We run gait training in clinics for people who have lost the use of their legs after spinal cord injury, and we build and repair our own equipment. We need a powered exoskeleton for both legs that lifts a seated wearer, walks with them on forearm crutches and sets them down again. An assistant walks behind and steadies it. One machine serves several wearers a day, so a therapist must refit it without a workshop.

It works indoors and is wiped down between wearers. It must take our 29.4 V, 7 A chargers with two-pin GX16 plugs, and our overhead tether with its two hooks. A seat comes with it.

Our maker is a small precision machining shop. It has no money for moulds and no hours for matching parts by hand.

| Need | Target or limit |
|---|---|
| Yearly volume | 30 |
| Wearer | 1.60 to 1.90 m, up to 100 kg, hips up to 470 mm wide |
| Mass without the seat | 25 kg at most |
| Doorway, at any setting | 850 mm |
| Hip motion | 95° flexion, 15° extension or more |
| Knee motion | straight to 100° flexion or more |
| Hip and knee speed | 132°/s |
| Rising from the seat | heaviest wearer, a fifth of the weight on crutches |
| Power lost or stop pressed | legs hold the wearer |
| Load on the ball of one foot | 1,250 N |
| Wearer drops into the body support | 1,960 N |
| Pull at each tether hook | 1,250 N |
| Assistant's push or pull | 200 N |
| Training on one charge | 60 minutes |
| Seat height | 390 to 490 mm |
| Safety standard | IEC 80601-2-78 |
| Works cost, without the seat | €25,000 each |
| Tooling for the whole design | €5,000 |

**Design reasoning**

**1. Rising from the seat sizes the knee**

The worst moment is just off the seat, thighs level. About 108 kg is lifted: the wearer without lower legs, plus 20 kg of machine. With the longest thigh I estimate its centre 0.39 m behind the knees. With a fifth on crutches, each knee needs 108 × 9.81 × 0.8 × 0.39 / 2 = 165 N m. For a swinging hip I estimate 93 N m.

**2. Drives at the joints, flat against the leg**

Motors in the back unit would lighten the legs, but their cables or belts would have to follow 100 mm of adjustment in each thigh. So each hip and knee carries its own drive.

At the widest setting the hip drive's inner face stands 266 mm from the middle, which leaves 159 mm a side in the doorway. Depth counts, so I choose a flat motor over a long, slim one with a planetary gearbox. A 90 mm frameless motor behind a size 25 strain wave gear makes a drum 107 mm deep.

**3. One case, two ratios**

The motor gives 1.7 N m briefly, and the gears pass about 70%.
- 100:1 gives 119 N m: enough for a swinging hip, too little for the knee.
- 160:1 gives 190 N m for the knee. A faster winding keeps the speed: 3,520 / 160 and 2,200 / 100 are both 22 rpm, or 132°/s.

The packs end a charge at 21 V. Windings that reach these speeds only at 24 V would leave about 115°/s there, so both are faster by 24 / 21: 4,025 and 2,515 rpm at 24 V. This costs drivers and fuses a seventh more current.

All four joints share one milled 7075 case, end shield and shaft. The cost aim decides this: 120 equal cases a year instead of two families. The gear's crossed roller bearing also serves as the joint's bearing. The shaft is hollow, so a thin rod brings the output angle to the same board that reads the rotor.

**4. Holding without power**

Each motor has a 1.5 N m spring-applied brake. Through the gear it holds 240 N m at the knee and 150 at the hip. The knee would need 207 N m without crutches, and its gear bears 229 briefly. A knob on each drum frees the brake only while a hand holds it.

The stop button opens a contactor and a solid-state switch for each leg, and cuts the brakes' supply. A hard stop stands 3° beyond each end of the controlled range.

**5. Legs that change length**

Thigh and shank measure about 0.245 of body height, so 392 to 466 mm. Both adjust from 390 to 490 mm in 10 mm steps: a spring pin sets the length and a cam lever takes out the play.

The foot stands 127 mm inboard of the thigh member, so 1,250 N bends it with 159 N m. A 25 × 2.5 mm tube would see 175 MPa and could twist in its socket. I use flat bars of 7075, and gibs stop them turning. Anodised 7075 endures roughly 150 MPa of pulsating load. A 40 × 16 mm thigh bar would see 137 MPa at its root screws, a thin margin, so the thigh bars are 20 mm thick: 159 N m on a net 26.8 × 20 mm makes 89 MPa. This adds about 0.2 kg and takes gibs and slide nuts of their own. The shank bars stand only 85 mm from the foot's middle and keep 16 mm: 106 N m on a net 24 × 16 mm makes 104 MPa. The hip levers' tapped ends must be tested too: 1,250 × 0.109 = 136 N m on a net 28 × 16 mm makes 114 MPa. The lower thighs see the most: counterbores at their root screws leave 27 × 10 and 19.2 × 6 mm, where 130 N m makes about 145 MPa, so their tangs must be thicker.

**6. An ankle that gives**

A driven ankle would add two drives to a machine that is already heavy. A rigid one would stop the wearer rolling over the foot. I use an 18 mm pin and two polyurethane springs, 36 mm from it.

- The front spring, 430 N/mm, gives 430 × 36² = 557 N m/rad. Two ankles give 1,114, against about 128 kg × 9.81 × 0.83 m = 1,042 with which a wearer of middle height topples. A 1.90 m wearer needs about 1,130, so crutches must help forward too.
- The ball of the foot loads the ankle with 1,250 × 0.125 = 156 N m. At 15° the spring gives 10.3 mm × 430 × 34.8 mm = 154 N m, so the stop takes almost nothing.

Backward the stiffness is 674 N m/rad, and crutches or the assistant do the rest.

**7. A pelvis that widens**

Each hip slides on two 25 mm tubes, 25 mm in and 60 mm out, through bushed blocks spanning 90 mm. One 16 mm plate forms beam, uprights and handle arms. The stance leg twists it with (1,250 − 110) N × 134 mm = 153 N m, and a step adds 93. In a 10 mm plate, twisted with 242 N m, I estimate peaks near 310 MPa at the widest setting, about twice what anodised 7075 endures in long use. As twist dominates, 16 mm leaves about 310 × 246 / 242 × (10 / 16)² = 123 MPa, for 0.8 kg more. 6061 endures less, so the plate is 7075.

**8. Holding and catching the wearer**

Padded ABS half-shells hold thigh and shank, closed by ratchet straps. The knee's peak torque presses the shank cuff with 190 / 0.175 = 1,090 N, so milled 7075 bows carry the shells.

Slings loop round a bar on three M5 screws. The screws tighten on spacers, so a drop does not tear holes in cloth. The tether's eyes stand over the hip axes, where the wearer hangs upright.

**9. Supply and looms**

Two 25.55 V, 5.7 Ah packs hold 291 Wh and take the 29.4 V, 7 A chargers through a two-pin GX16 socket. Each leg has one loom, with a free loop of about 400 mm at the hip. Its gland plates unscrew, so it lifts out whole.

**Making**

- Load-carrying links: 7075 plate, milled from both sides; inner corners mostly have 3.5 or 5.5 mm radii for the cutters. Edge holes are drilled in a jig, so spares fit without matching.
- Tubes, shafts and pins: turned, with running seats ground.
- Back frame: 7075 plate, outline and windows milled, holes drilled. A laser would leave fine cracks in the edges, and the pulsating load would make them grow.
- Tray, panel and lugs: 5052 sheet, laser-cut and, where needed, bent.
- Drums, ankle housings and back cover: printed PA12, filled and painted. The tooling limit rules out moulds.
- Shells, heel cups and straps: cut flat, bent warm over simple forms.
- Seat: routed plywood with a foam cushion.
- Bought: motors, gears, bearings, brakes, packs, buckles, levers and index plungers.

**Assembly and service**

1. Press in the dowels; bond the stator; fit front bearing, shaft with rotor, rear bearing and shield.
2. Add gear, stop and output lever with its encoder rod.
3. Add brake, ring magnet, encoder board and driver.
4. Build the back with tray, boards and packs, the packs still unplugged.
5. Slide the hips into their guides; add bars, knees, lower members, ankles and feet.
6. Lay the looms, close the drums and fit the cuffs. Add the button panel, plug in the packs as the last connection, then close the back cover and fit the harness.

For brake service, the encoder board and then the ring magnet's carrier come off first.

**Check**

The model below doesn't have the lips for the drums' lever windows yet. They, the changes named below and your answer on the mass hold up its release.

| Target | Verdict |
|---|---|
| 30 a year | Not shown: no moulds, but the shop's hours have to be worked out |
| Wearer's size | Met for leg length and hip width: links 390 to 490 mm, up to 532 mm between hip covers; fit of cuffs and harness to be tested |
| 25 kg | Missed: 7.1 + 2 × (2.9 + 4.3 + 2.8 + 1.2) = 29.5 kg estimated. I see no cheap cure: would you accept that? |
| 850 mm doorway | Met: 746 mm at the widest |
| Hip motion | Met: 108° and 21° |
| Knee motion | Met: 2° past straight to 112° |
| 132°/s | Met at the packs' 25.55 V: 2,515 × 25.55 / 24 / 100 and 4,025 × 25.55 / 24 / 160 are both 26.8 rpm; not shown at 21 V, where 22 rpm leaves nothing for losses in looms and drivers, so these must be worked out and the cut-off set to suit; the knees' peak is 29.7 A, so their plugs for 30 A must be tested for heat |
| Rising | To be tested: 165 N m needed, 190 available; without crutches, 207 would exceed it, so the control must close the knee brakes as soon as a knee stalls, before it sinks; the hips' torque has to be worked out, against 119 |
| Power lost | To be tested: 207 N m at the knee, against 229 for its gear and 240 for its brake; for the hips, whose gears bear 120, the load isn't known yet |
| 1,250 N on one foot | To be tested, also in long use, once the lower thigh's tang is thicker: 145 MPa there now, 89 in the thigh bar and 114 in the hip lever from sideways bending alone, little margin at hole edges; about 123 MPa in the pelvic beam when a step adds to it at full width; roughly 150 endured |
| 1,960 N drop | To be tested |
| 1,250 N at a hook | To be tested: 179 MPa across the eye plate's screw line |
| 200 N at the handles | To be tested: about 57 MPa at the handle arm's root, pushed at the grip's top |
| 60 minutes | To be tested: allows a mean draw of 291 W |
| Seat height | Met: 436 mm |
| Wiping down | Not shown: pads and harness are faced with cloth, which must be a wipeable kind |
| Refitting | To be tested: lengths, width and straps set by hand, shoulder yokes with a hex key, so their screws need a reusable lock instead of threadlocker |
| IEC 80601-2-78 | Missed: the drums' open lever windows can pinch a finger, so flexible lips, stiff enough to stop a test finger, must close them round the lever, at the cost of some friction; their form and stiffness have to be found by trial. All else is to be tested |
| €25,000 | Not costed; served by the shared drive parts |
| €5,000 tooling | Not costed; served by printed covers and simple bending forms |

After the lower thigh's tang, the weakest spot is the pelvic beam at full width. Its estimated 123 MPa is not far below the 150 or so that the anodised plate endures in long use. Its life still has to be tested, also with a slipped clamp. If the width clamp slips round its tube, stresses there rise further. The slide tubes lie free over 85 mm there; their bending must be worked out too.

design.py (build123d, millimetres) builds the pieces and their assembly, and ends with product, the parts list, where each made piece names the folder of its shop programs. Its other words: bodies: what moves as one, the first standing still; joins: how the copies of a body hold; joints: a tree, each at 0 in the pose drawn; stops: copies that meet at the end of a range; couples: gears, screws, belts and cables; springs: their two ends; order: each copy with the way it comes from, and how far; show: about six seconds of the product at work; beside: lies by the product; carries: the load of its use; yearly: how many are made in a year; spec: the ratings, loads, sizes and flows of such a product; drives: what moves each axis; balances: it walks, flies, swims or balances; harnesses: wires and cables with their ends, holds and runs, cut to length. Part 1 of 4:

FILE: design.py
import functools
import math
from dataclasses import dataclass, replace

from build123d import *


# ---- Skeleton. The wearer faces -y; a name that ends in _U is a distance outward from the middle plane.
ANKLE_Z, SHANK, THIGH = 90, 420, 410
THIGH_SLOPE, TRUNK_LEAN = 19, 15
KNEE_Z = ANKLE_Z + SHANK
HIP_Y = THIGH * math.cos(math.radians(THIGH_SLOPE))
HIP_Z = KNEE_Z + THIGH * math.sin(math.radians(THIGH_SLOPE))
OUTPUT_U = {"knee": 203, "hip": 235}  # faces of the output levers' arms
POSE = {"knee": 90 - THIGH_SLOPE, "hip": 90 - THIGH_SLOPE + TRUNK_LEAN}
FLEXION, EXTENSION, OVERRUN = {"knee": 112, "hip": 108}, {"knee": 2, "hip": 21}, 3
TOES_UP, TOES_DOWN = 15, 25
SHORTEST, LONGEST = 390, 490  # thigh and shank
NARROWER, WIDER = 25, 60  # each hip
TRAVEL = {"thigh": (SHORTEST - THIGH, LONGEST - THIGH), "shank": (SHORTEST - SHANK, LONGEST - SHANK)}

# ---- Drive module: z runs outward from the face of the lever's arm, x along the neck.
GEAR_D, GEAR_FRONT, GEAR_BACK, GEAR_PCD = 110, 5, 22, 102  # strain wave units size 25
OUTPUT_Z, GEAR_RATIO = {"knee": -12, "hip": 0}, {"knee": 160, "hip": 100}  # the knee's unit is the long, high-torque one, the hip's the flat one
MOTOR_PEAK, GEAR_EFFICIENCY = 1.7, 0.7
PEAK = {joint: round(MOTOR_PEAK * ratio * GEAR_EFFICIENCY) for joint, ratio in GEAR_RATIO.items()}
OUTPUT_D, OUTPUT_PILOT, OUTPUT_PCD = 86, 62, 76
FLANGE_D, FLANGE_Z, BARREL_D, CASE_FLOOR, CASE_END = 115, (18, 30), 96, 25, 44
ARM_END, ARM_HALF, ARM_Z, WING_T = 114, 40, (8, 22), 7
STATOR_D, STATOR_BORE, STACK_Z, WINDING = 90, 58, (30, 38), 4
ROTOR_D, ROTOR_BORE, ROTOR_Z = 57, 48, (29, 39)
BEARING_BORE, BEARING_D, BEARING_W, BEARING_Z = 15, 24, 5, (20, 40.5)  # bearing 6802
BEARING_SEATS, DATUM_D = (BEARING_D - 0.015, BEARING_D + 0.02), 21.5  # N7 in the case, H7 in the shield; the bore behind the first
SHAFT_Z, JOURNAL_D, SHAFT_BORE, HUB_HOLE_D, HUB_TOP = (5, 64), 12, 5.5, 13, 34.5
ROD_D, ROD_SPIGOT, ROD_Z, ROD_CUP = 5, 4, (-8, 2, 65), (4.1, 1)  # end, shoulder and tip; the cup for its magnet
MAGNET_Z, MAGNET_D, MAGNET_BORE, ROTOR_SENSOR_R = (63.5, 66.5), 25, 16, 16  # the ring gives the sensor 48 to 76 mT, the joint's magnet 1
CARRIER_Z, CARRIER_D, CARRIER_BORE, CARRIER_SCREW_Z = (59, 66), 20, 8, 61.5  # the ring's carrier comes off ahead of the brake
SEAT_R, SEAT_Z = BEARING_BORE / 2 + 0.003, ((17, BEARING_Z[0] + BEARING_W), (BEARING_Z[1], 49.5))  # seats k5
KEY, KEY_FLOOR, KEY_ROOF, KEY_Z = (4, 8), 3.5, 7.8, (12.5, 54)  # keys DIN 6885 4 x 4 x 8
SHAFT_GROOVE = (11.5, 6.9, 8)  # for circlip DIN 471 12
SHIELD_TOP, BRAKE_D, BRAKE_TOP, ENCODER_Z, ENCODER_D = 48, 56, 60, 68, 75
RELEASE_RING, RELEASE_Z, RELEASE_R, RELEASE_TURN = (55, 57), 53.5, 57, 14  # the brake is open only while a hand holds its knob, behind the drum
RELEASE_HALF, GUARD, GUARD_R = 3.5, (32, 15), (67, 76)  # the lever's arm; the collar that keeps a brush off the knob
SHIELD_PCD, POST_ANGLE, POST_R = 100, 45, 1.5  # a post for the return spring stands in for one of the shield's screws
RETURN_D, RETURN_WIRE, RETURN_COILS, RETURN_FREE = 5, 0.6, 24, 22.5
JOURNAL_R, JOURNAL_Z = JOURNAL_D / 2 - 0.01, ((SHAFT_Z[0], SEAT_Z[0][0]), (SEAT_Z[1][1], CARRIER_Z[0]))  # for wave generator and brake
BOARD_T, DRIVER_X, DRIVER_HALF, DRIVER_GAP = 1.6, (61, 113), 37, 2
LEVER_T, LEVER_WAIST, PAD_X = 10, 32, (72, 112)
LEVER_BACK, LEVER_PAD, PAD_R = {"knee": -12, "hip": -6}, {"knee": 2, "hip": 10}, {"knee": 1.5, "hip": 3}  # the faces of the bar's pad, and the fillet at its foot
LEVER_RIB, RIB_START, PAD_START, CRANK_END = {"knee": 4, "hip": 6}, 26, 58, {"knee": 62, "hip": 73}
STOP_R, STOP_T, STOP_SCREWS = (46, 56), 10, {"knee": range(-150, 31, 30), "hip": range(-120, 31, 30)}  # angles of the gear's screws that hold it
LINK_START, LINK_T, HEAD_DEPTH = 70, 16, 6  # what is screwed to the case's arm: lower thigh and hip bracket
ROOT_R, ROOT_HALF, ROOT_TOP, BUTTRESS = 3, 27, 35, (55, 19)  # the root joins flange and arm; its buttress on the barrel: end and half width
DRUM_D, DRUM_FLOOR, DRUM_TOP, SEAM_Z, WINDOW_Z, WALL = 136, {"knee": -30, "hip": -29}, 78, 22, -17, 2
NECK_END, NECK_HALF, NECK_TOP = 118, 44, ARM_Z[1] + LINK_T + 3
GLAND_Z, GLAND_X, GLAND_Y, GLAND_PLATE, EYE_PLATE = -10, 86, 20, (20, 4), (60, 5)
LEAD_R, LEAD_ANGLE, WINDOW_D, LEAD_NOTCH, EAR_R, EAR_ANGLE = 35.5, 30, 13, (55, 35), 61, 110

# ---- Length slides: z runs from the bar's face into the lower member.
BAR_W, BAR_T, BAR_START = 40, {"thigh": 20, "shank": 16}, 71  # the thigh's bar stands farther from the foot, which bends it more
SLIDE_X = {"thigh": 174, "shank": 254}  # middle of the gibs, from the upper joint
GIB_L, GIB_T, GIB_PITCH, GIB_SCREW_Z = 80, 6, 32, 13
INDEX_FIRST, INDEX_PITCH, INDEX_D, INDEX_DEPTH, PIN_LIFT, CLIP_REACH = 114, 10, 5, 9.5, 6.5, 12
SLEEVE_W, SLEEVE_Z, SLEEVE_FLOOR, SLEEVE_POCKET = 40.2, (0.5, 20), {"thigh": 8, "shank": 6}, 20
LINER, NUT_NECK = (72, 30, 2), (16, 10)

# ---- Ankle and foot: x runs up the shank, z outward from the bar's outer face.
ANKLE_U = OUTPUT_U["knee"] + LEVER_PAD["knee"] + BAR_T["shank"]
STIRRUP_Z, STIRRUP_HALF = (-5, 10), 18
EYE_Z, EYE_D, STIRRUP_FOOT, EAR_Y = (-12, 12), 33, (-38, 28), (-74, -40, 30)  # the stirrup's eye; its foot and the plate's ear
STIRRUP_GUSSET = [(-66, -18), (-30, STIRRUP_Z[0])]
FORK_Z, FORK_GAP, FORK_HALF, FORK_BRIDGE = -19, (EYE_Z[0] - 1.1, EYE_Z[1] + 1.1), 17, (19, 29)  # the lower shank holds the pin on both sides of the eye
ANKLE_PIN_D, PIN_SEAT, PIN_THREAD, BUSH_D = 18, 16, 14, 20  # bores H7
PIN_JOURNAL, PIN_SPIGOT, PIN_HOLLOW = ANKLE_PIN_D - 0.02, PIN_SEAT + 0.03, (12, 14)
SPRING_Y, SPRING_Z, SPRING_D, SPRING_BORE, SPRING_L, SPRING_EAR = 36, sum(STIRRUP_Z) / 2, 25, 10.5, 49, (56, 74)  # polyurethane, 50 long when free
COLLAR_D, COLLAR_T, ADJUSTER_M, ADJUSTER_STEM, ADJUSTER_RELIEF = 28, 3, 10, 34, (8.5, -6, -3)
ANVIL_R, ANVIL_H, STOP_ROD_D = 4.5, 3, 9  # rods inside the springs end the range on the seats' crowns
HOUSING_X, HOUSING_SCREWS = (22, 122), (38, 66)
FOOT_U, FOOT_HALF, TOE_Y, HEEL_Y = 128, 55.5, -193, 93
SOLE_T, FOOT_T, TREAD_T = 3, 11, 3
FOOT_SKIN, FOOT_RIM, LUG_BOSS = 2, 3, 7  # the plate is hollowed from below
FOOT_BEAM = [(FOOT_HALF - FOOT_RIM, -127), (8, -142), (-20, -138), (-22, -114), (6, -44), (46, 6), (36, 30), (-LUG_BOSS, 76),
             (-LUG_BOSS, HEEL_Y - FOOT_RIM)]  # but solid from ball and heel to the ear
BEAM_POCKETS = [((60, 101), (-20, 12)), ((-12, 42), (-127, -101)), ((12, 38), (66, 80))]
LUG_T, LUG_BEND, LUG_FOOT, LUG_SCREW = 4, 6, 28, 18
LUG_Z = SOLE_T + FOOT_T + TREAD_T - LUG_T  # flush with the tread
TAB_Y, TAB_W, TAB_X, TAB_TOP, RIVET_Z = {"instep": 42, "toe": -60}, 24, 63.5, 44, 34
STRAP_LEAN = {"instep": 40, "toe": 30}

# ---- Cuffs: x runs outward from the middle plane, y forward from the link.
CUFF_X = {"thigh": 189, "shank": 175}  # from the knee; the shells stay apart with the knee on its stop
CUFF_STRAP_Z, ANCHOR_BAR = 24, (18, 84, 3)  # the bar brings the pull of the shank's straps to the bow
CUFF_BLOCK_H, CUFF_BLOCK = {"thigh": 40, "shank": 17}, (46, 26)
CUFF_SCREW_U, CUFF_SCREW_X, BLOCK_SCREW_X = 195, 16, 5.5
BLOCK_SHIFT = {"thigh": 7.5, "shank": 0}  # the thigh's block stands behind the loom
BOW_FOOT, CUFF_RIVET = {"thigh": 13, "shank": 10}, 5
STRAP_T, LADDER_W, BUCKLE_BASE, LADDER_LIFT = 2, 22, 4, 6.1
TOOTH_PITCH, PAWL_X = 5, 12
SIDE_PAD, KNEE_PAD_T, BACK_PAD_T = (32, 80, 12), 10, 15

# ---- Pelvis and back: from the middle of the hip axis, y backward, z up the trunk.
TUBE_D, TUBE_BORE, TUBE_Y, TUBE_Z = 25, 20, 171, (38, 84)
BRACKET_U = OUTPUT_U["hip"] + ARM_Z[1]
BRACKET_KNEE, BRACKET_FLOOR = 60, 6  # where it turns down toward the tubes; what its pocket leaves behind them
CORNER_U, CORNER_Z = (225, BRACKET_U), (12, 110)
SOCKET_D, SOCKET_L, CROSS_PIN_AT = 33, 15, 7  # the corner block's sockets for the tubes; its pins, from its middle
CLAMP_U, GUIDE_U = (176, CORNER_U[0] - NARROWER), (110, 122)
SLIDE_BUSH, PINCH_D = (25.06, 28, 12), 25.12  # the tubes run in the bushes; the open clamp stands clear of its tube
CLAMP_MID, GUIDE_MID, PINCH_Z = sum(CLAMP_U) / 2, sum(GUIDE_U) / 2, 104
TUBE_U = (GUIDE_U[0] - WIDER - 4, BRACKET_U + 3)
TUBE_GROOVE = (23.9, GUIDE_U[0] - WIDER - 1.3, GUIDE_U[0] - WIDER)  # for circlip DIN 471 25
FRAME_Y, BEAM_Z, HANDLE_BAR_Z, STRAP_BAR_Z = (126, 142), (18, 104), (160, 182), 354
FRAME_T, UPRIGHT_X, UPRIGHT_ROOT, HANDLE_ARM_W = FRAME_Y[1] - FRAME_Y[0], (64, 84), 98, 18
BEAM_WINDOW_D = 36  # small and round, as the stance leg twists the beam
BEAM_SCALLOP, STRAP_BAR_WAIST = 23, (45, 38, 6)  # hollows in the beam's ends and the strap bar (half widths, depth) save weight
GRIP_U, GRIP_Y, GRIP_D, GRIP_L, GRIP_LIFT, POST_D, CAP_R = 189, 156, 28, 125, 8, 22, 5
POST_BORE, POST_FOOT, CAP_HOLLOW = 18, 18, (14, 13)
TRAY_HALF, TRAY_TOP, TRAY_BACK, TRAY_T = 90, 385, 206, 1.2
TRAY_FLOOR = FRAME_Y[1] + TRAY_T
PANEL_TOP, PANEL_T, COVER_BACK, SIDE_SCREW_Y = 108, 2, 226, 196
PANEL_SCREW_Z, COVER_SCREW_Z = (14, 100), (130, 245, 360)
PACK, PACK_X, PACK_Z, CRADLE_FLOOR, PAD_SQUEEZE = (70, 180, 40), 42, 202, 8.8, 1.6
CLAMP_SCREW_Z, TIE_Z, LOOM_X, PACK_PAD = 35, 68, 32, (108, 10, 5)
POWER_BOARD, CONTROL_BOARD, POWER_X, CONTROL_X, BOARDS_Z, STANDOFF = (108, 76), (54, 76), -29, 56, 339, 10
STOP_Z, START_Z, CHARGE_Z, BACK_GLAND_Y = 84, 50, 22, 194  # holes of 16
VEST_T, PADDING, STRAP_SPLAY, CORSET_Z, BELT_Z = 2, 5, 11, 160, 58
WAIST_BUCKLE_Z, SLING_X, SLING_BUCKLE_Z = 86, 32, 0
VEST_BAR, VEST_BAR_END, VEST_BAR_HOLES, SLING_BAR_HOLES = (15, 5, 2.4), 8, (-50, 50), (-2 * SLING_X, 0, 2 * SLING_X)  # round-edged flats hold the harness
SPACER_D, VEST_SPACER, SLING_SPACER = 10, 6, 9  # their screws tighten on spacers that stand in the cloth
YOKE_HOLES = (0, 40, 80, 120)  # the yokes are raised by these for a taller wearer

# ---- Seat case
CASE, CASE_AT, PLY, REBATE = (630, 400, 398), (15, 400), 12, 4
LID, FOAM_T, LEATHER_T = (664, 424), 25, 1
LID_LATCH, CORNER_LATCH, LATCH_SCREW = (-12, 366), (284, 56), 8
KEEPER_W, KEEPER_T, KEEPER_LIP = 24, 2, 21.5

PITCH = {3: 0.5, 4: 0.7, 5: 0.8, 6: 1, 8: 1.25, 10: 1}
TAP_DRILL = {3: 2.5, 4: 3.3, 5: 4.2, 6: 5, 8: 6.8, 10: 9}
CLEAR = {3: 3.4, 4: 4.5, 5: 5.5, 6: 6.6, 8: 9}
SINK = {5: 11.2, 6: 13.44}  # heads ISO 10642
DOWEL_TIGHT, DOWEL_SLIP = 4.98, 5.02  # dowel ISO 8734 5 m6
CUT, BASE = Mode.SUBTRACT, (Align.CENTER, Align.CENTER, Align.MIN)


def polar(r, angle):
    return r * math.cos(math.radians(angle)), r * math.sin(math.radians(angle))


def ring(d, count, first=0):
    return [polar(d / 2, first + 360 * k / count) for k in range(count)]


def grid(xs, ys):
    return [(x, y) for x in xs for y in ys]


def both(v):
    return -v, v


# ---- Hole patterns
GEAR_SCREWS, OUTPUT_SCREWS = ring(GEAR_PCD, 12), ring(OUTPUT_PCD, 12, 15)
SHIELD_SCREWS, BRAKE_SCREWS, ENCODER_POSTS, HUB_HOLES = ring(SHIELD_PCD, 4, POST_ANGLE), ring(49, 3), ring(66, 3, 60), ring(32, 6, 30)
RETURN_X, RETURN_Y = polar(SHIELD_PCD / 2, POST_ANGLE - RELEASE_TURN / 2)  # the spring's post, seen from the brake's lever at rest
RETURN_L = RETURN_Y - POST_R - RELEASE_HALF
LINK_SCREWS, LINK_DOWELS = grid((77, 97), both(13)), grid((87,), both(13))
BAR_SCREWS, BAR_DOWELS = grid((80, 104), both(11)), grid((92,), both(11))
NECK_POSTS, DRIVER_SCREWS = grid((109,), both(35)), [(66, -32), (66, 32), (108, 0)]
GLAND_SCREWS = grid(both(4.5), (sum(ARM_Z) / 2 - GLAND_Z,))
EYE_SCREWS = [(x + dx, y) for x, y in GLAND_SCREWS for dx in both(GLAND_Y)]
CORNER_SCREWS = grid((TUBE_Y - 12, TUBE_Y + 12), (CORNER_Z[0] + 7, CORNER_Z[1] - 7))
CLAMP_SCREWS = grid((0,), (BEAM_Z[0] + 8, BEAM_Z[1] - 8))
BEAM_SCREWS = grid(both(77), (BEAM_Z[0] + 7, BEAM_Z[1] - 7))
CROSS_SCREWS = grid((-70, -25, 25, 70), (sum(HANDLE_BAR_Z) / 2,)) + grid(both(70), (STRAP_BAR_Z,))
HANDLE_SCREWS = grid((-28, -12), (sum(HANDLE_BAR_Z) / 2,))
FRAME_SCREWS = [(s * (u + x), z) for u, screws in ((CLAMP_MID, CLAMP_SCREWS), (GUIDE_MID, CLAMP_SCREWS), (GRIP_U, HANDLE_SCREWS)) for s in (1, -1) for x, z in screws]
CRADLE_SCREWS = grid(both(55), both(80))
VEST_BAR_Z = {"sling": BELT_Z - 24, "belt": BELT_Z + 24, "corset": sum(HANDLE_BAR_Z) / 2, "strap": STRAP_BAR_Z}
VEST_SCREWS = {bar: grid(SLING_BAR_HOLES if bar == "sling" else VEST_BAR_HOLES, (z,)) for bar, z in VEST_BAR_Z.items()}
FOOT_SCREWS = grid((ANKLE_U - FOOT_U - 8, ANKLE_U - FOOT_U + 4), (STIRRUP_FOOT[0] + 6, STIRRUP_FOOT[1] - 6))
HOUSING_POSTS = grid((102,), both(35))
LUGS = [Pos(s * TAB_X, y) * Rot(0, 0, 90 - 90 * s) for s in (1, -1) for y in TAB_Y.values()] + [Pos(0, HEEL_Y - FOOT_HALF + TAB_X) * Rot(0, 0, 90)]
FRAME_THREADS = {6: BEAM_SCREWS, 5: sum(VEST_SCREWS.values(), CROSS_SCREWS)}
KEEPER_SCREWS = grid(both(6), (PLY / 2,))
CASE_SCREWS = grid((-272, 0, 272), (PLY / 2,)) + grid(both((CASE[0] - PLY) / 2), (180, 351))


def board_holes(size):
    return grid(both(size[0] / 2 - 4.5), both(size[1] / 2 - 4.5))


# ---------------------------------------------------------------- features
def disc(d, z0, z1, at=((0, 0),), mode=Mode.ADD, on=Plane.XY):
    with Locations(*[on.location * Pos(x, y, z0) for x, y in at]):
        Cylinder(d / 2, z1 - z0, align=BASE, mode=mode)


def bore(d, z0, z1, at=((0, 0),), on=Plane.XY):
    disc(d, z0, z1, at, CUT, on)


def outline(points):
    """The face inside corners (x, y) or (x, y, radius)."""
    edges, ends = [], []
    for k, p in enumerate(points):
        here = Vector(*p[:2])
        back, ahead = ((Vector(*q[:2]) - here).normalized() for q in (points[k - 1], points[(k + 1) % len(points)]))
        r, half = p[2] if len(p) > 2 else 0, math.radians(back.get_angle(ahead)) / 2
        ends.append((here + back * (r / math.tan(half)), here + ahead * (r / math.tan(half))))
        if r:
            edges.append(Edge.make_three_point_arc(ends[-1][0], here + (back + ahead).normalized() * (r / math.sin(half) - r), ends[-1][1]))
    edges += [Edge.make_line(a[1], b[0]) for a, b in zip(ends, ends[1:] + ends[:1]) if (a[1] - b[0]).length > 1e-6]
    face = Face(Wire(edges))
    return face if face.normal_at().Z > 0 else -face


def oblong(xs, ys, r=0):
    return [(xs[0], ys[0], r), (xs[1], ys[0], r), (xs[1], ys[1], r), (xs[0], ys[1], r)]


def about_x(half):
    return half + [(p[0], -p[1], *p[2:]) for p in half[::-1]]


def about_y(half):
    return half + [(-p[0], *p[1:]) for p in half[::-1]]


def prism(points, z0, z1, mode=Mode.ADD, on=Plane.XY):
    extrude(on.offset(z0) * outline(points), z1 - z0, dir=on.z_dir, mode=mode)


def block(xs, ys, zs, r=0, mode=Mode.ADD, on=Plane.XY):
    prism(oblong(xs, ys, r), *zs, mode, on)


def turned(points, mode=Mode.ADD):
    """Corners (r, z) revolved about z."""
    revolve(Plane.XZ * outline(points), Axis.Z, mode=mode)


def drilled(d, depth, on, at=((0, 0),)):
    """Blind holes under the plane, ending in the drill's point."""
    hole = Solid.revolve(Plane.XZ * outline([(0, 0), (d / 2, 0), (d / 2, -depth), (0, -depth - 0.3 * d)]), 360, Axis.Z)
    add([hole.moved(on.location * Pos(x, y)) for x, y in at], mode=CUT)


def tapped(m, depth, on, at=((0, 0),)):
    drilled(TAP_DRILL[m], depth + 3 * PITCH[m], on, at)
    bore(m, -depth, 0, at, on)


def lead_in(d, on, at=((0, 0),), size=0.5):
    """A chamfer at the mouth of bores under the plane."""
    with Locations(*[on.location * Pos(x, y, -size) for x, y in at]):
        Cone(d / 2, d / 2 + size, size, align=BASE, mode=CUT)


def face_at(normal, distance, x_dir=(1, 0, 0)):
    """The plane that looks along an axis and crosses it at the given coordinate."""
    return Plane(tuple(abs(n) * distance for n in normal), x_dir, normal)


def top(z):
    return Plane.XY.offset(z)


def bottom(z):
    return face_at((0, 0, -1), z)


def kinks(sketch):
    """The vertices at which a sketch's outline is not tangent."""
    found = []
    for v in sketch.vertices():
        ways = [e % t for e in sketch.edges() for t in (0, 1) if (e @ t - Vector(v)).length < 1e-5]
        if len(ways) == 2 and ways[0].cross(ways[1]).length > 0.02:
            found.append(v)
    return found


@dataclass(frozen=True)
class Band:
    """A strip bent in the XY plane, as wide as `width` along z. Steps are straight lengths or (radius, turn) on its middle line."""
    start: tuple
    heading: float
    steps: tuple
    width: float
    thick: float
    corner: float = 0

    def stations(self):
        """Place and heading before each step and after the last."""
        here = Pos(*self.start) * Rot(0, 0, self.heading)
        found = [here]
        for step in self.steps:
            found.append(here := here * self.advance(step))
        return found

    @staticmethod
    def advance(step, share=1.0):
        if not isinstance(step, tuple):
            return Pos(step * share, 0)
        r = math.copysign(step[0], step[1])
        return Pos(0, r) * Rot(0, 0, step[1] * share) * Pos(0, -r)

    def spot(self, step, along, across=0, side=1):
        """On the left (1) or right (-1) face of a straight step: x along the strip, z out of the face."""
        return self.stations()[step] * Pos(along, side * self.thick / 2, across) * Rot(-90 * side, 0, 0)

    def section(self):
        marks, edges = self.stations(), []
        for y in both(self.thick / 2):
            for here, step in zip(marks, self.steps):
                a, m, b = ((here * self.advance(step, share) * Pos(0, y)).position for share in (0, 0.5, 1))
                edges.append(Edge.make_three_point_arc(a, m, b) if isinstance(step, tuple) else Edge.make_line(a, b))
        edges += [Edge.make_line(*((end * Pos(0, y)).position for y in both(self.thick / 2))) for end in (marks[0], marks[-1])]
        return Face(Wire(edges))


def strip(band, holes=()):
    """A band as a solid, with holes (spot, diameter)."""
    with BuildPart() as p:
        extrude(band.section(), band.width / 2, dir=(0, 0, 1), both=True)
        if band.corner:
            marks = band.stations()
            tips = [(end * Pos(0, 0, z)).position for end in (marks[0], marks[-1]) for z in both(band.width / 2)]
            fillet([e for e in p.edges() if any((e.center() - tip).length < 0.01 for tip in tips)], band.corner)
        for spot, d in holes:
            bore(d, -band.thick - 0.5, 0.5, on=Plane(spot))
    return p.part


def ladder_band(start, radius, buckle, tail):
    """A ladder strap that rises from its rivet, turns into the buckle's channel and runs on as a tail."""
    seat = Plane(buckle)
    way, channel = -seat.x_dir, seat.origin + seat.z_dir * (LADDER_LIFT - STRAP_T / 2)
    turn = (math.degrees(math.atan2(way.Y, way.X)) + 90) % 360 - 180
    rise = channel.Y + (start[0] - channel.X) * way.Y / way.X - start[1] - radius * math.tan(math.radians(abs(turn) / 2))
    return Band(start, 90, (rise, (radius, turn), *tail), LADDER_W, STRAP_T, 5)


def bow_tip(y, lift):
    """A face of the shank's bow that lies over the shell's wing: the corner where it leaves the straight at y, and its end."""
    root, tip = ((WING["shank"] * Pos(along, lift)).position for along in (0, ANCHOR_BAR[0]))
    return [(root.X + (y - root.Y) * (tip.X - root.X) / (tip.Y - root.Y), y, 40), (tip.X, tip.Y, 1)]


# ---- Bent strips of cuffs and feet
SHELL = {"thigh": Band((173.5, 22), -90, (38.5, (80, -120), 18), 84, 3, 5),  # both are open toward the other leg, where only the straps close them
         "shank": Band((176.5, 34), -90, (42, (66, -125), 18), 126, 3, 14)}
WING = {link: band.stations()[2] * Pos(0, band.thick / 2) for link, band in SHELL.items()}  # a shell's last straight: x along it, y off its outer face
STRAP_START = {link: tuple((WING[link] * Pos(0, lift + STRAP_T / 2)).position)[:2] for link, lift in (("thigh", 0), ("shank", ANCHOR_BAR[2]))}
STRAP = {"thigh": Band(STRAP_START["thigh"], 150, (20, (20, -60), 43, (66, -100), 56), 36, STRAP_T, 6),
         "shank": Band(STRAP_START["shank"], 145, (20, (18, -55), 60.5, (40, -90), 60), 36, STRAP_T, 6),
         "instep": Band((TAB_X + LUG_T + 1, -9), 90, (58, (55, 112), 52), 30, STRAP_T, 8),
         "toe": Band((TAB_X + LUG_T + 1, -9), 90, (38, (50, 94), 66), 30, STRAP_T, 8)}
BUCKLE = {"thigh": STRAP["thigh"].spot(4, 32), "shank": STRAP["shank"].spot(4, 33),
          "instep": STRAP["instep"].spot(2, 26, side=-1), "toe": STRAP["toe"].spot(2, 40, side=-1)}
LADDER = {"thigh": ladder_band((171, -8), 10, BUCKLE["thigh"], (60, (73, 85), 20)),
          "shank": ladder_band((174, 4), 22, BUCKLE["shank"], (115,)),
          "instep": ladder_band((-TAB_X - LUG_T - 1, -9), 12, BUCKLE["instep"], (70, (200, -8), 26)),
          "toe": ladder_band((-TAB_X - LUG_T - 1, -9), 12, BUCKLE["toe"], (66, (200, -12), 16))}
PAD, PAD_COUNT = {"thigh": Band((0, 0), 0, (2, (72.5, -25), 2), 82, 12), "shank": Band((0, 0), 0, (2, (58.5, -25), 2), 122, 12)}, 4
STRAP_PAD = {where: Band((length, -math.copysign(lift, turn)), 180, (length, (STRAP[where].steps[-2][0] - lift, turn), 2), width, 2 * lift - STRAP_T, 1)  # from the strap's last straight
             for where, length, turn, width, lift in (("thigh", 54, 45, 46, 7), ("shank", 54, 80, 46, 7), ("instep", 50, -50, 40, 4), ("toe", 64, -40, 40, 4))}
HEEL_LEG = HEEL_Y - FOOT_HALF + TAB_X - 41 - (TAB_Y["instep"] - 12)
HEEL_CUP = Band((TAB_X - 1, TAB_Y["instep"] - 12), 90, (HEEL_LEG, (40, 90), 2 * (TAB_X - 41), (40, 90), HEEL_LEG), 44, STRAP_T, 8)
HEEL_CUP_Z, RIVET_IN, BUCKLE_SCREWS = 45, 9, grid(both(7), (0,))
ANCHOR_RIVETS = [(0, z + across) for z in both(CUFF_STRAP_Z) for across in both(RIVET_IN)]

# ---- Cuff bows: their corners from the foot behind the block round to the shell and back, and their rivets (place on the shell, grip)
BOW_SEAT = {link: -CUFF_BLOCK[1] / 2 - shift for link, shift in BLOCK_SHIFT.items()}
BOW_FOOT_U = {"thigh": (179, 212, 183), "shank": (182, 200.5, 188)}  # start and end of the seat, start of the arm
BOW_TIP = (ANCHOR_BAR[2] + STRAP_T, ANCHOR_BAR[2] + STRAP_T + 6)  # the shank's bow ends over the straps: its faces, from the shell's
BOW = {"thigh": [(BOW_FOOT_U["thigh"][2], -107, 10), (82, -107, 2), (82, -98, 2), (103, -98, 2), (112, -102.5, 12),
                 (174, -97.5, 12), (174, -32, 60), (175, -20, 60), (175, -4, 1), (179, -4, 1)],
       "shank": [(156, -82.5, 60), *bow_tip(-82.5, BOW_TIP[1]), *bow_tip(-75.5, BOW_TIP[0])[::-1], (178, -75.5, 67.5), (178, 8, 1), (182, 8, 1)]}
BOW_RIVETS = {link: [(Pos(x, y, z) * Rot(0, 0, turn) * Rot(0, 90, 0), grip) for x, y, turn, grip in rows for z in both(12)]
              for link, rows in (("thigh", [(179, -12, 0, 7), (93.5, -107, -90, 12)]), ("shank", [(182, -1, 0, 7)]))}

# ---- Bent strips of the harness: belts lie in plan; straps lie in side view, x backward and y up.
VEST_Y = FRAME_Y[0] - VEST_T
CORSET = Band((20, VEST_Y - 178.5), 0, (60, (60, 90), 56, (60, 90), 160, (60, 90), 56, (60, 90), 60), 90, PADDING, 20)
BELT = Band((12, VEST_Y - 178.5), 0, (85.5, (60, 90), 56, (60, 90), 195, (60, 90), 56, (60, 90), 85.5), 100, PADDING, 16)
FRONT_Y = CORSET.start[1] - PADDING / 2
STRAP_RISE = ((32, 90), 20, (60, 62))  # over the shoulder
STRAP_FALL = (Band((VEST_Y - PADDING / 2, 0), 90, (*STRAP_RISE, (60, 28)), 1, 1).stations()[-1].position.X - FRONT_Y + PADDING / 2) / math.cos(math.radians(62))
YOKE_TAIL = YOKE_HOLES[-1] + 18
YOKE = Band((VEST_Y - PADDING / 2, -YOKE_TAIL), 90, (YOKE_TAIL + 6, *STRAP_RISE, 30), 64, PADDING, 3)  # it ends under the buckle, where the shoulder strap begins
SHOULDER = Band(tuple((YOKE.stations()[-1] * Pos(1, 0)).position)[:2], 242, (STRAP_FALL - YOKE.steps[-1] - 1, (60, 28), 84), YOKE.width, PADDING, 3)
CHEST_W, WEB_T, CHEST_HALF, CHEST_BUCKLE_X, CHEST_Z = 38, 1.5, 122, -36, 168
WEB_BAR_X, WEB_BAR_D, SLING_WEB = 20, 3, 25  # the bars of the buckles, round which the webbing turns back
SLING_LOOP = ((VEST_BAR[1] / 2 + 1.05, 180), 13, (20, 25), 2.9, (20, -25), 38.4, (37.8, -60), 2)  # round the sling bar, and sewn back on itself over 75
SLING = Band((FRONT_Y + 1, -14), -90, (36, (22, 90), 112, (40, 90), VEST_BAR_Z["sling"] + 37, *SLING_LOOP), 50, 2)

# Webbing: its width, the steps from the buckle's bar along what it is sewn to, and those of the end that comes back over it.
# A loop's end is sewn down; every other is a free tail, pinched in the buckle and held flat by hook-and-loop.
# Drawn pulled in. Let out, the hip belt goes from 860 to 1180 round, the corset from 790 to 1130, a sling gains 150
# and a shoulder strap, whose tail is folded double, 210; with its yoke raised, 330.
WEBBING_RUNS = {"Belt tab": (CHEST_W, (77.5,), (67.2, (64.8, -80), 12)),
                "Chest strap right": (CHEST_W, (CHEST_HALF + CHEST_BUCKLE_X - WEB_BAR_X,), (58, (12, -74), 70)),
                "Chest strap left": (CHEST_W, (CHEST_HALF - CHEST_BUCKLE_X - WEB_BAR_X,), (130, (12, -74), 70)),
                "Shoulder webbing": (CHEST_W, (97, (63.25, -28), 8), (86.7, (64.8, -28), 8, (2.3, 180), 11.3, (30, 28), 64)),
                "Strap end": (SLING_WEB, (30, (23.75, -90), 40), (20, (40, TRUNK_LEAN), 98)),  # it ends just short of the thigh cuff, which would brush it aside
                "Tucked strap end": (SLING_WEB, (30, (23.75, -90), 40), (19.8, (25.3, -90), 100)),
                "Yoke loop": (CHEST_W, (12, (61, -52), 2), (1.8, (62.6, -52), 2)),
                "Buckle loop": (SLING_WEB, (42,), (32,))}

# ---- Bent sheets of the back, in plan
TRAY_R, TRAY_LEG = 1.5 * TRAY_T, TRAY_BACK - FRAME_Y[1] - 2 * TRAY_T


def channel(width, length):
    return Band((-(width - TRAY_T) / 2, TRAY_LEG + 2 * TRAY_T), -90, (TRAY_LEG, (TRAY_R, 90), width - 4 * TRAY_T, (TRAY_R, 90), TRAY_LEG), length, TRAY_T, 3)


PANEL = Band((-TRAY_HALF - PANEL_T / 2, TRAY_BACK - 17), 90, (17, (3, -90), 2 * TRAY_HALF - 4, (3, -90), 17), PANEL_TOP, PANEL_T, 3)
PANEL_Y = TRAY_BACK + 2 * PANEL_T


# ---------------------------------------------------------------- drive module
def gland_seat(where):
    """The edge of the case's arm at a gland or the eye: its end or its side, toward +y (1), -y (-1) or in the middle (0)."""
    if where[0] == "end":
        return Plane((ARM_END, where[1] * GLAND_Y, GLAND_Z), (0, 1, 0), (1, 0, 0))
    return Plane((GLAND_X, where[1] * ARM_HALF, GLAND_Z), (-where[1], 0, 0), (0, where[1], 0))


def make_drive_case():
    with BuildPart() as p:
        prism(about_x([(50, ROOT_HALF), (61, ROOT_HALF, 5.5), (61, ARM_HALF, 3), (ARM_END, ARM_HALF, 6)]), *ARM_Z)
        for xs, s in grid(((40, GLAND_X - 8.5), (GLAND_X + 8.5, 104)), (1, -1)):
            block(xs, sorted((s * ROOT_HALF, s * 50)), (ARM_Z[0] + WING_T, ARM_Z[1]), 3.5, CUT)
        with BuildSketch(top(FLANGE_Z[0])) as flange:
            Circle(FLANGE_D / 2)
            add(outline(oblong((0, LINK_START - ROOT_R), both(ROOT_HALF))))
            for angle in (EAR_ANGLE, 180, -EAR_ANGLE):
                add(Rot(0, 0, angle) * outline(about_x([(50, 14), (EAR_R + 4, 4)])))
            fillet(kinks(flange.sketch_local), 3.5)
        extrude(amount=FLANGE_Z[1] - FLANGE_Z[0])
        prism([(50, ARM_Z[1]), (LINK_START, ARM_Z[1]), (LINK_START - ROOT_R, ARM_Z[1] + ROOT_R), (LINK_START - ROOT_R, FLANGE_Z[1]), (50, FLANGE_Z[1])], *both(ROOT_HALF), on=Plane.XZ)
        bore(2 * ROOT_R, *both(ROOT_HALF), [(LINK_START, ARM_Z[1] + ROOT_R)], Plane.XZ)  # the root's fillet
        for end, z in ((LINK_START - ROOT_R, ROOT_TOP), (BUTTRESS[0], CASE_END)):
            with BuildSketch(top(FLANGE_Z[1])) as barrel:
                Circle(BARREL_D / 2)
                with Locations(*SHIELD_SCREWS):
                    Circle(4)
                add(outline(oblong((0, end), both(BUTTRESS[1]))))
                fillet(kinks(barrel.sketch_local), 3.5)
            extrude(amount=z - FLANGE_Z[1])
        bore(GEAR_D + 0.02, ARM_Z[0], GEAR_BACK)  # pilot of the gear, H7
        disc(32, FLANGE_Z[0], GEAR_BACK)
        turned(oblong((45, 47), (GEAR_BACK, GEAR_BACK + 1.15)), CUT)  # groove for O-ring 90.5 x 1.5
        bore(STATOR_D, STACK_Z[0], CASE_END)
        bore(STATOR_D - 2.5, CASE_FLOOR, STACK_Z[0])
        bore(BEARING_SEATS[0], BEARING_Z[0], CASE_FLOOR)
        bore(DATUM_D, FLANGE_Z[0], BEARING_Z[0])
        lead_in(STATOR_D, top(CASE_END))
        lead_in(BEARING_SEATS[0], top(CASE_FLOOR), size=0.3)
        block((71, 103), both(7), (ARM_Z[0], ARM_Z[0] + 5), 3.5, CUT)  # room for the leads of the driver's plugs
        bore(4, GEAR_BACK, FLANGE_Z[1], GEAR_SCREWS)
        bore(CLEAR[5], FLANGE_Z[1], CASE_END, GEAR_SCREWS[:1])
        tapped(3, 7.5, top(CASE_END), SHIELD_SCREWS)
        bore(6, *ARM_Z, LINK_SCREWS)
        bore(DOWEL_TIGHT, *ARM_Z, LINK_DOWELS)
        lead_in(DOWEL_TIGHT, top(ARM_Z[1]), LINK_DOWELS, 0.3)
        bore(3, *ARM_Z, DRIVER_SCREWS)
        bore(CLEAR[3], ARM_Z[0], FLANGE_Z[1], NECK_POSTS + [polar(EAR_R, a) for a in (EAR_ANGLE, 180, -EAR_ANGLE)])
        for where in grid(("end", "side"), (1, -1)):
            tapped(4, 9.5, gland_seat(where), GLAND_SCREWS)
    return p.part


def make_end_shield():
    with BuildPart() as p:
        with BuildSketch(top(CASE_END)) as plate:
            Circle(BARREL_D / 2)
            with Locations(*SHIELD_SCREWS):
                Circle(4)
            fillet(kinks(plate.sketch_local), 3.5)
        extrude(amount=SHIELD_TOP - CASE_END)
        turned(oblong((43.3, STATOR_D / 2 - 0.02), (CASE_END - 1.5, CASE_END)))  # pilot in the stator's bore
        disc(32, BEARING_Z[1], CASE_END)
        bore(BEARING_SEATS[1], BEARING_Z[1], BEARING_Z[1] + BEARING_W + 0.5)  # the ring floats under the wave washer's preload
        lead_in(BEARING_SEATS[1], bottom(BEARING_Z[1]), size=0.3)
        bore(20, BEARING_Z[1], SHIELD_TOP)
        bore(WINDOW_D, CASE_END, SHIELD_TOP, ring(2 * LEAD_R, 6, LEAD_ANGLE) + ring(2 * LEAD_R, 3))  # one of them takes the motor's leads
        bore(CLEAR[3], CASE_END, SHIELD_TOP, SHIELD_SCREWS)
        bore(3, CASE_END, SHIELD_TOP, BRAKE_SCREWS + ENCODER_POSTS)
    return p.part


def make_motor_shaft():
    j, hub, tip, hole = JOURNAL_R, ROTOR_BORE / 2 - 0.02, CARRIER_BORE / 2 - 0.015, SHAFT_BORE / 2
    (f0, f1), (r0, r1) = SEAT_Z
    with BuildPart() as p:
        turned([(hole, SHAFT_Z[0]), (j - 0.4, SHAFT_Z[0]), (j, SHAFT_Z[0] + 0.4), (j, f0), (SEAT_R - 0.4, f0), (SEAT_R, f0 + 0.4), (SEAT_R, f1), (8.8, f1),
                (8.8, ROTOR_Z[0] - 1.5), (hub + 1.5, ROTOR_Z[0] - 1.5), (hub + 1.5, ROTOR_Z[0]), (hub, ROTOR_Z[0]), (hub, HUB_TOP - 0.5),
                (hub - 0.5, HUB_TOP), (8.8, HUB_TOP), (8.8, r0), (SEAT_R, r0), (SEAT_R, r1 - 0.4), (SEAT_R - 0.4, r1),
                (j, r1), (j, CARRIER_Z[0] - 0.4), (j - 0.4, CARRIER_Z[0]), (tip, CARRIER_Z[0]), (tip, SHAFT_Z[1] - 0.4), (tip - 0.4, SHAFT_Z[1]), (hole, SHAFT_Z[1])])
        turned(oblong((SHAFT_GROOVE[0] / 2, JOURNAL_D), SHAFT_GROOVE[1:]), CUT)
        for z in KEY_Z:
            block(both(KEY[0] / 2), (z - KEY[1] / 2, z + KEY[1] / 2), (KEY_FLOOR, 7), KEY[0] / 2, CUT, Plane.YZ)
        bore(HUB_HOLE_D, ROTOR_Z[0] - 2, ROTOR_Z[1], HUB_HOLES)
    return p.part


def make_magnet_carrier():
    r, seat, hole, (z0, z1) = CARRIER_D / 2, MAGNET_BORE / 2 - 0.02, CARRIER_BORE / 2, CARRIER_Z
    with BuildPart() as p:
        turned([(hole, z0), (r, z0), (r, MAGNET_Z[0]), (seat, MAGNET_Z[0]), (seat, z1 - 0.4), (seat - 0.4, z1), (hole, z1)])
        bore(3, 0, r, [(0, CARRIER_SCREW_Z)], Plane.XZ)
    return p.part


def make_encoder_rod():
    r, spigot, (end, shoulder, tip) = ROD_D / 2, ROD_SPIGOT / 2, ROD_Z
    with BuildPart() as p:
        turned([(0, end), (spigot - 0.4, end), (spigot, end + 0.4), (spigot, shoulder), (r, shoulder), (r, tip), (0, tip)])
        bore(ROD_CUP[0], tip - ROD_CUP[1], tip)
    return p.part


def make_release_spring():
    return make_ring(RETURN_D - 2 * RETURN_WIRE, RETURN_D, 0, RETURN_L)


def make_output_lever(joint):
    """The hub lies on the gear's output face; at the knee the arm is cranked back from it."""
    face, half, pilot = OUTPUT_Z[joint], LEVER_WAIST / 2, OUTPUT_PILOT / 2 - 0.02
    under, rear, pad, r = face - LEVER_T, LEVER_BACK[joint], LEVER_PAD[joint], PAD_R[joint]
    with BuildPart() as p:
        with BuildSketch(top(under)) as plan:
            Circle(OUTPUT_D / 2)
            add(outline(about_x([(0, half), (PAD_X[0] - 6, half), (PAD_X[0], BAR_W / 2), (PAD_X[1], BAR_W / 2)])))
            fillet(kinks(plan.sketch_local), 3.5)
        extrude(amount=pad - under)
        block((RIB_START, CRANK_END[joint]), both(half), (under - LEVER_RIB[joint], under))
        prism([(-50, 0), (PAD_START, 0, r), (PAD_START, pad), (-50, pad)], *both(50), CUT, Plane.XZ)
        block((CRANK_END[joint], PAD_X[1]), both(50), (under, rear), mode=CUT)
        if face:
            bore(OUTPUT_D + 0.8, face, 0)
        turned([(0, face), (pilot, face), (pilot, face + 1.6), (pilot - 0.4, face + 2), (0, face + 2)])
        bore(56, under + 3, face + 2)
        disc(12, under, ROD_Z[1])  # seat of the encoder rod
        turned(oblong((31.9, 33.9), (face - 1.15, face)), CUT)  # groove for O-ring 64 x 1.5
        bore(ROD_SPIGOT + 0.03, under, ROD_Z[1])
        bore(CLEAR[4], under, face, OUTPUT_SCREWS)
        bore(8, under - LEVER_RIB[joint], under, OUTPUT_SCREWS)
        block((BAR_DOWELS[0][0] + 2, PAD_X[1] - 3), both(5), (rear, pad), 4.5, CUT)
        bore(6, rear, pad, BAR_SCREWS)
        bore(DOWEL_TIGHT, rear, pad, BAR_DOWELS)
        lead_in(DOWEL_TIGHT, top(pad), BAR_DOWELS, 0.3)
    return p.part


def make_stop(joint):
    """An arc round the side that the lever never sweeps: one end meets it in flexion, the other in extension, and all its screws share the blow."""
    ends = 180 - FLEXION[joint] - OVERRUN, EXTENSION[joint] + OVERRUN - 180
    with BuildPart() as p:
        revolve(Rot(0, 0, ends[1]) * (Plane.XZ * outline(oblong(STOP_R, both(STOP_T / 2)))), Axis.Z, ends[0] - ends[1])
        for angle in ends:
            block((0, 70), both(LEVER_WAIST / 2), both(STOP_T), mode=CUT, on=Plane.XY.rotated((0, 0, angle)))
        fillet(p.edges().filter_by(Axis.Z), 1)
        bore(CLEAR[4], -STOP_T, STOP_T, [polar(GEAR_PCD / 2, angle) for angle in STOP_SCREWS[joint]])
    return p.part


def make_gland_plate():
    with BuildPart() as p:
        block(both(GLAND_PLATE[0] / 2), (-11, SEAM_Z - GLAND_Z - 0.2), (0, GLAND_PLATE[1]), 1.5)
        bore(12, 0, GLAND_PLATE[1])  # gland thread M12 x 1.5
        bore(CLEAR[4], 0, GLAND_PLATE[1], GLAND_SCREWS)
    return p.part


def make_eye_plate():
    """Caps the hip's neck and holds the tether's eye over the hip axis, where the wearer hangs upright."""
    with BuildPart() as p:
        block(both(EYE_PLATE[0] / 2), (-11, SEAM_Z - GLAND_Z - 0.2), (0, EYE_PLATE[1]), 1.5)
        disc(14, -8, 0)
        bore(8, -8, EYE_PLATE[1])  # eye bolt M8
        bore(CLEAR[4], 0, EYE_PLATE[1], EYE_SCREWS)
    return p.part


def release_angle(joint, hand):
    """Where a brake's knob stands: toward the thigh at the knee, backward at the hip."""
    return 0 if joint == "knee" else -90 * hand


def drum_posts(joint, hand):
    """Where the drum's neck takes the inner cover's screws; at the hip the bracket takes the rear one."""
    return [(x, y) for x, y in NECK_POSTS if joint == "knee" or y * hand > 0]


def glands(joint, hand):
    return [("side", hand), ("side", -hand)] if joint == "hip" else [("end", -hand)]


@functools.cache
def drum(joint, wall):
    """The skin of a drive, or with a wall the room inside it."""
    r, z0, z1 = DRUM_D / 2 - wall, DRUM_FLOOR[joint] + wall, DRUM_TOP - wall
    with BuildPart() as p:
        with BuildSketch(top(z0)) as plan:
            Circle(r)
            add(outline(oblong((0, NECK_END - wall), both(NECK_HALF - wall), 9 - wall)))
            fillet(kinks(plan.sketch_local), 8 + wall)
        extrude(amount=SEAM_Z - z0)
        fillet(p.edges().group_by(Axis.Z)[0], 6 - wall)
        with BuildPart() as neck:
            extrude(top(SEAM_Z) * plan.sketch_local, NECK_TOP - wall - SEAM_Z)
            fillet(neck.edges().group_by(Axis.Z)[-1], 4 - wall)
        turned([(0, SEAM_Z), (r, SEAM_Z), (r, z1 - 10, 31 - wall), (15, z1, 150 - wall), (0, z1)])
    return p.part


def make_drum_cover(joint, hand):
    """The domed outer cover. The lever swings on the side of y that has the sign of hand."""
    ears = [polar(EAR_R, 180), polar(EAR_R, -hand * EAR_ANGLE)]
    knob = Plane(Pos(0, 0, RELEASE_Z) * Rot(0, 0, release_angle(joint, hand)) * Plane.YZ.location)
    with BuildPart() as room:
        add(drum(joint, WALL))
        disc(8, ARM_Z[1], DRUM_TOP, drum_posts(joint, hand), CUT)
        disc(10, FLANGE_Z[1], DRUM_TOP, ears, CUT)
    with BuildPart() as p:
        add(drum(joint, 0))
        block(both(GUARD[0] / 2 + WALL), both(GUARD[1] / 2 + WALL), (BARREL_D / 2, GUARD_R[1]), 6 + WALL, on=knob)
        add(room.part, mode=CUT)
        split(bisect_by=top(SEAM_Z), keep=Keep.TOP)
        bore(4, ARM_Z[1], ARM_Z[1] + 7, drum_posts(joint, hand))  # heat-set inserts M3
        bore(4, FLANGE_Z[1], FLANGE_Z[1] + 7, ears)
        block(both(GUARD[0] / 2), both(GUARD[1] / 2), GUARD_R, 6, CUT, knob)
        block(both(12.5), both(3.5), (RELEASE_R, DRUM_D), 3, CUT, knob)  # slot for the knob
        link = (SEAM_Z, SEAM_Z + LINK_T + 0.3)
        if joint == "knee":
            block((ARM_END - 4, NECK_END), both(SLEEVE_W / 2 + 0.4), link, mode=CUT)
        else:
            block((LINK_START - 1, ARM_END + 0.4), sorted((-hand * 30, -hand * 50)), link, mode=CUT)
    return p.part

def make_inner_cover(joint, hand):
    near, far = 180 - FLEXION[joint] - OVERRUN, 180 + EXTENSION[joint] + OVERRUN
    ear, half = [polar(EAR_R, -hand * EAR_ANGLE)], LEVER_WAIST / 2 + 2.5
    with BuildPart() as p:
        add(drum(joint, 0))
        split(bisect_by=top(SEAM_Z), keep=Keep.BOTTOM)
        lip = far + 17 if joint == "knee" else near - 17
        with Locations(Rot(0, 0, hand * lip) * Pos(DRUM_D / 2 - 0.5, 0, WINDOW_Z - 1)):
            Cylinder(2.2, SEAM_Z - WINDOW_Z + 1, align=BASE)  # lip over the window
        add(drum(joint, WALL), mode=CUT)
        floor = DRUM_FLOOR[joint] + WALL - 0.5
        for at, seat, web in ((NECK_POSTS, ARM_Z[0], 5), (ear, FLANGE_Z[0], 4)):
            disc(9.4, floor, seat, at)
            bore(6.4, DRUM_FLOOR[joint], seat - web, at)
            bore(CLEAR[3], seat - web, seat, at)
        sweep = [polar(90, hand * (near + (far - near) * k / 4)) for k in range(5)]
        prism([(0, 0), *sweep], WINDOW_Z, SEAM_Z, CUT)  # window for the lever
        for angle in (near, far):
            block((0, 90), both(half), (WINDOW_Z, SEAM_Z), mode=CUT, on=Plane.XY.rotated((0, 0, hand * angle)))
        for where, plate in [(where, GLAND_PLATE) for where in glands(joint, hand)] + [(("end", 0), EYE_PLATE)] * (joint == "hip"):
            block(both(plate[0] / 2 + 0.3), (-11.3, 40), (0, 8), 1.5, CUT, gland_seat(where))
    return p.part


DRIVER_OUTLINE = about_x([(DRIVER_X[0], DRIVER_HALF, 2), (102, DRIVER_HALF, 2), (102, 28, 2), (DRIVER_X[1], 28, 2)])


def make_servo_driver():
    with BuildPart() as p:
        prism(DRIVER_OUTLINE, 0, BOARD_T)
        bore(3.2, 0, BOARD_T, DRIVER_SCREWS)
    return p.part


def make_encoder_board():
    with BuildPart() as p:
        disc(ENCODER_D, 0, BOARD_T)
        bore(3.2, 0, BOARD_T, ENCODER_POSTS)
    return p.part


# ---------------------------------------------------------------- links
def make_bar(link):
    first, last = (SLIDE_X[link] + t for t in TRAVEL[link])
    end, thick = last + GIB_L / 2 - 4, BAR_T[link]
    with BuildPart() as p:
        block((BAR_START, end), both(BAR_W / 2), (0, thick), 4)
        block((first - NUT_NECK[0] / 2, last + NUT_NECK[0] / 2), both(NUT_NECK[1] / 2 + 0.1), (0, thick), NUT_NECK[1] / 2, CUT)
        bore(CLEAR[6], 0, thick, BAR_SCREWS)
        bore(DOWEL_SLIP, 0, thick, BAR_DOWELS)
        for s in (1, -1):
            drilled(INDEX_D + 0.1, INDEX_DEPTH, face_at((0, s, 0), s * BAR_W / 2), grid(range(INDEX_FIRST, last + 1, INDEX_PITCH), (-s * thick / 2,)))
        block((last + NUT_NECK[0] / 2 + 4, end - 4), both(10), (0, thick), 7.5, CUT)
        if link == "shank":
            bore(6, 0, thick, [(CUFF_X[link] + x, 0) for x in both(BLOCK_SCREW_X)])
            for xs in ((PAD_X[1] + 4, CUFF_X[link] - 13), (CUFF_X[link] + 13, first - NUT_NECK[0] / 2 - 4)):
                block(xs, both(8), (0, thick), 7.5, CUT)
    return p.part


def sleeve(link, x, pocket):
    """What a lower member has at its slide: the liner's recess, the cam lever's pocket and the threads for the gibs."""
    block((x - LINER[0] / 2 - 0.2, x + LINER[0] / 2 + 0.2), both(LINER[1] / 2 + 0.2), (0, LINER[2]), 5.5, CUT)
    block(pocket, both(SLEEVE_POCKET / 2), (SLEEVE_FLOOR[link], SLEEVE_Z[1]), 5.5, CUT)
    bore(CLEAR[6], 0, SLEEVE_FLOOR[link], [(x, 0)])
    bore(6, -SLEEVE_W, SLEEVE_W, grid((x - GIB_PITCH, x, x + GIB_PITCH), (GIB_SCREW_Z,)), Plane.XZ)


def make_lower_thigh():
    """x runs from the knee toward the hip."""
    x, tang = THIGH - SLIDE_X["thigh"], SLEEVE_Z[1] - LINK_T
    with BuildPart() as p:
        block((LINK_START, x + GIB_L / 2), both(SLEEVE_W / 2), SLEEVE_Z, 3)
        block((0, NECK_END + 3), both(30), (0, tang), mode=CUT)
        sleeve("thigh", x, (x - 26, x + GIB_L))
        block((NECK_END + 8, CUFF_X["thigh"] - 12), both(11), SLEEVE_Z, 9, CUT)
        bore(CLEAR[6], tang, SLEEVE_Z[1], LINK_SCREWS)
        bore(10.5, tang, tang + HEAD_DEPTH, LINK_SCREWS)
        bore(DOWEL_SLIP, tang, SLEEVE_Z[1], LINK_DOWELS)
        bore(6, *SLEEVE_Z, grid([CUFF_X["thigh"] + dx for dx in both(BLOCK_SCREW_X)], both(BLOCK_SHIFT["thigh"])))
    return p.part


def make_lower_shank():
    x, w, (e0, e1), tip = SHANK - SLIDE_X["shank"], SLEEVE_W / 2, SPRING_EAR, SPRING_Y + 9
    with BuildPart() as p:
        prism(about_x([(-FORK_HALF, FORK_HALF, 14), (e0, FORK_HALF, 5.5), (e0, tip, 3), (e1, tip, 3), (e1, w, 5.5), (x + 94, w, 4)]), FORK_Z, SLEEVE_Z[1])
        block((FORK_BRIDGE[1], SHANK), both(SPRING_Y - 9), (FORK_Z, SLEEVE_Z[0]), mode=CUT)  # way for the bar
        block(SPRING_EAR, both(tip), (FORK_Z, SPRING_Z - 9), mode=CUT)
        block((-2 * FORK_HALF, FORK_BRIDGE[0]), FORK_GAP, both(tip), 3.5, CUT, Plane.XZ)
        sleeve("shank", x, (x - 42, x + 88))
        block((e1 + 8, HOUSING_X[1] - 6), both(SLEEVE_POCKET / 2), (SLEEVE_FLOOR["shank"], SLEEVE_Z[1]), 9, CUT)
        block((x + 44, x + 88), both(w - 4), SLEEVE_Z, 5.5, CUT)
        bore(4, *SLEEVE_Z, grid(HOUSING_SCREWS, (0,)))
        bore(ANKLE_PIN_D, FORK_Z, FORK_GAP[0])
        bore(PIN_SEAT, FORK_GAP[1], SLEEVE_Z[1])
        lead_in(ANKLE_PIN_D, bottom(FORK_Z), size=0.3)
        bore(ADJUSTER_M, e0, e1, grid(both(SPRING_Y), (SPRING_Z,)), Plane.YZ)
    return p.part


def make_gib(link, index=False):
    """Lies on the lower member's edge at z = 0 and hooks round the bar."""
    hook = -BAR_T[link] - 0.1
    with BuildPart() as p:
        block(both(GIB_L / 2), (hook - 4, SLEEVE_Z[1]), (-6, GIB_T), 3)
        block(both(GIB_L), (hook, SLEEVE_Z[1]), (-6, 0), mode=CUT)
        bore(CLEAR[6], 0, GIB_T, grid((-GIB_PITCH, 0, GIB_PITCH), (GIB_SCREW_Z,)))
        if index:
            bore(10, 0, GIB_T, [(0, -BAR_T[link] / 2)])  # index plunger M10 x 1
    return p.part


def make_slide_liner():
    with BuildPart() as p:
        block(both(LINER[0] / 2), both(LINER[1] / 2), (0, LINER[2]), 5.5)
        bore(7, 0, LINER[2])
    return p.part


def make_slide_nut(link):
    with BuildPart() as p:
        block(both(10), both(10), (-4, 0), 4)
        block(both(NUT_NECK[0] / 2), both(NUT_NECK[1] / 2), (0, BAR_T[link] - 4), NUT_NECK[1] / 2)
        bore(6, -4, BAR_T[link])
    return p.part


# ---------------------------------------------------------------- ankle and foot
def make_stirrup(s):
    """Backward lies on the side of y away from s."""
    sole, z, (front, rear), r = SOLE_T + FOOT_T - ANKLE_Z, STIRRUP_Z, STIRRUP_FOOT, EYE_D / 2 + 1
    head = about_x([(-28, STIRRUP_HALF, 10), (-13, SPRING_Y + 9, 3), (-COLLAR_T, SPRING_Y + 9, 1), (-COLLAR_T, r + 1, 3.5), (r, r - 1, r - 1)])
    corners = [(sole, rear), (sole + 15, rear, 6), (-44, STIRRUP_HALF, 16), *head, (-44, -STIRRUP_HALF, 16), (sole + 15, front, 6), (sole, front)]
    with BuildPart() as p:
        prism([(x, -s * y, *r) for x, y, *r in corners], STIRRUP_GUSSET[0][1], z[1])
        prism([*STIRRUP_GUSSET, (20, z[0]), (20, STIRRUP_GUSSET[0][1])], *both(2 * SPRING_Y), CUT, Plane.XZ)
        prism([(sole + x, -s * y, 5.5) for x, y in ((3, front + 17), (3, rear - 13), (16, rear - 13), (31, 0), (13, front + 17))], -20, 20, CUT)
        disc(EYE_D, *EYE_Z)
        bore(BUSH_D, *EYE_Z)
        lead_in(BUSH_D, top(EYE_Z[1]), size=0.3)
        lead_in(BUSH_D, bottom(EYE_Z[0]), size=0.3)
        drilled(6, 8, Plane.YZ.offset(-COLLAR_T), grid(both(SPRING_Y), (SPRING_Z,)))
        tapped(5, 10.5, face_at((-1, 0, 0), sole, (0, -1, 0)), [(s * y, x + FOOT_U - ANKLE_U) for x, y in FOOT_SCREWS])
    return p.part


def make_ankle_pin():
    """Lies in the fork's inner cheek; its spigot is pressed into the outer one and drawn up to the shoulder."""
    r, spigot, z0, z1 = PIN_JOURNAL / 2, PIN_SPIGOT / 2, FORK_Z, SLEEVE_Z[1] - 0.5
    with BuildPart() as p:
        turned([(0, z0), (r - 0.5, z0), (r, z0 + 0.5), (r, FORK_GAP[1]), (spigot, FORK_GAP[1]), (spigot, z1 - 0.5), (spigot - 0.5, z1), (0, z1)])
        tapped(8, PIN_THREAD, top(z1))
        drilled(*PIN_HOLLOW, bottom(z0))
    return p.part


def make_spring_seat():
    with BuildPart() as p:
        turned([(0, -10.5), (2.5, -10.5), (2.98, -10), (2.98, -COLLAR_T), (COLLAR_D / 2, -COLLAR_T), (COLLAR_D / 2, 0), (SPRING_BORE / 2 - 0.1, 0), (ANVIL_R, ANVIL_H),
                (1, ANVIL_H + 0.8), (0, ANVIL_H + 0.8)])
    return p.part
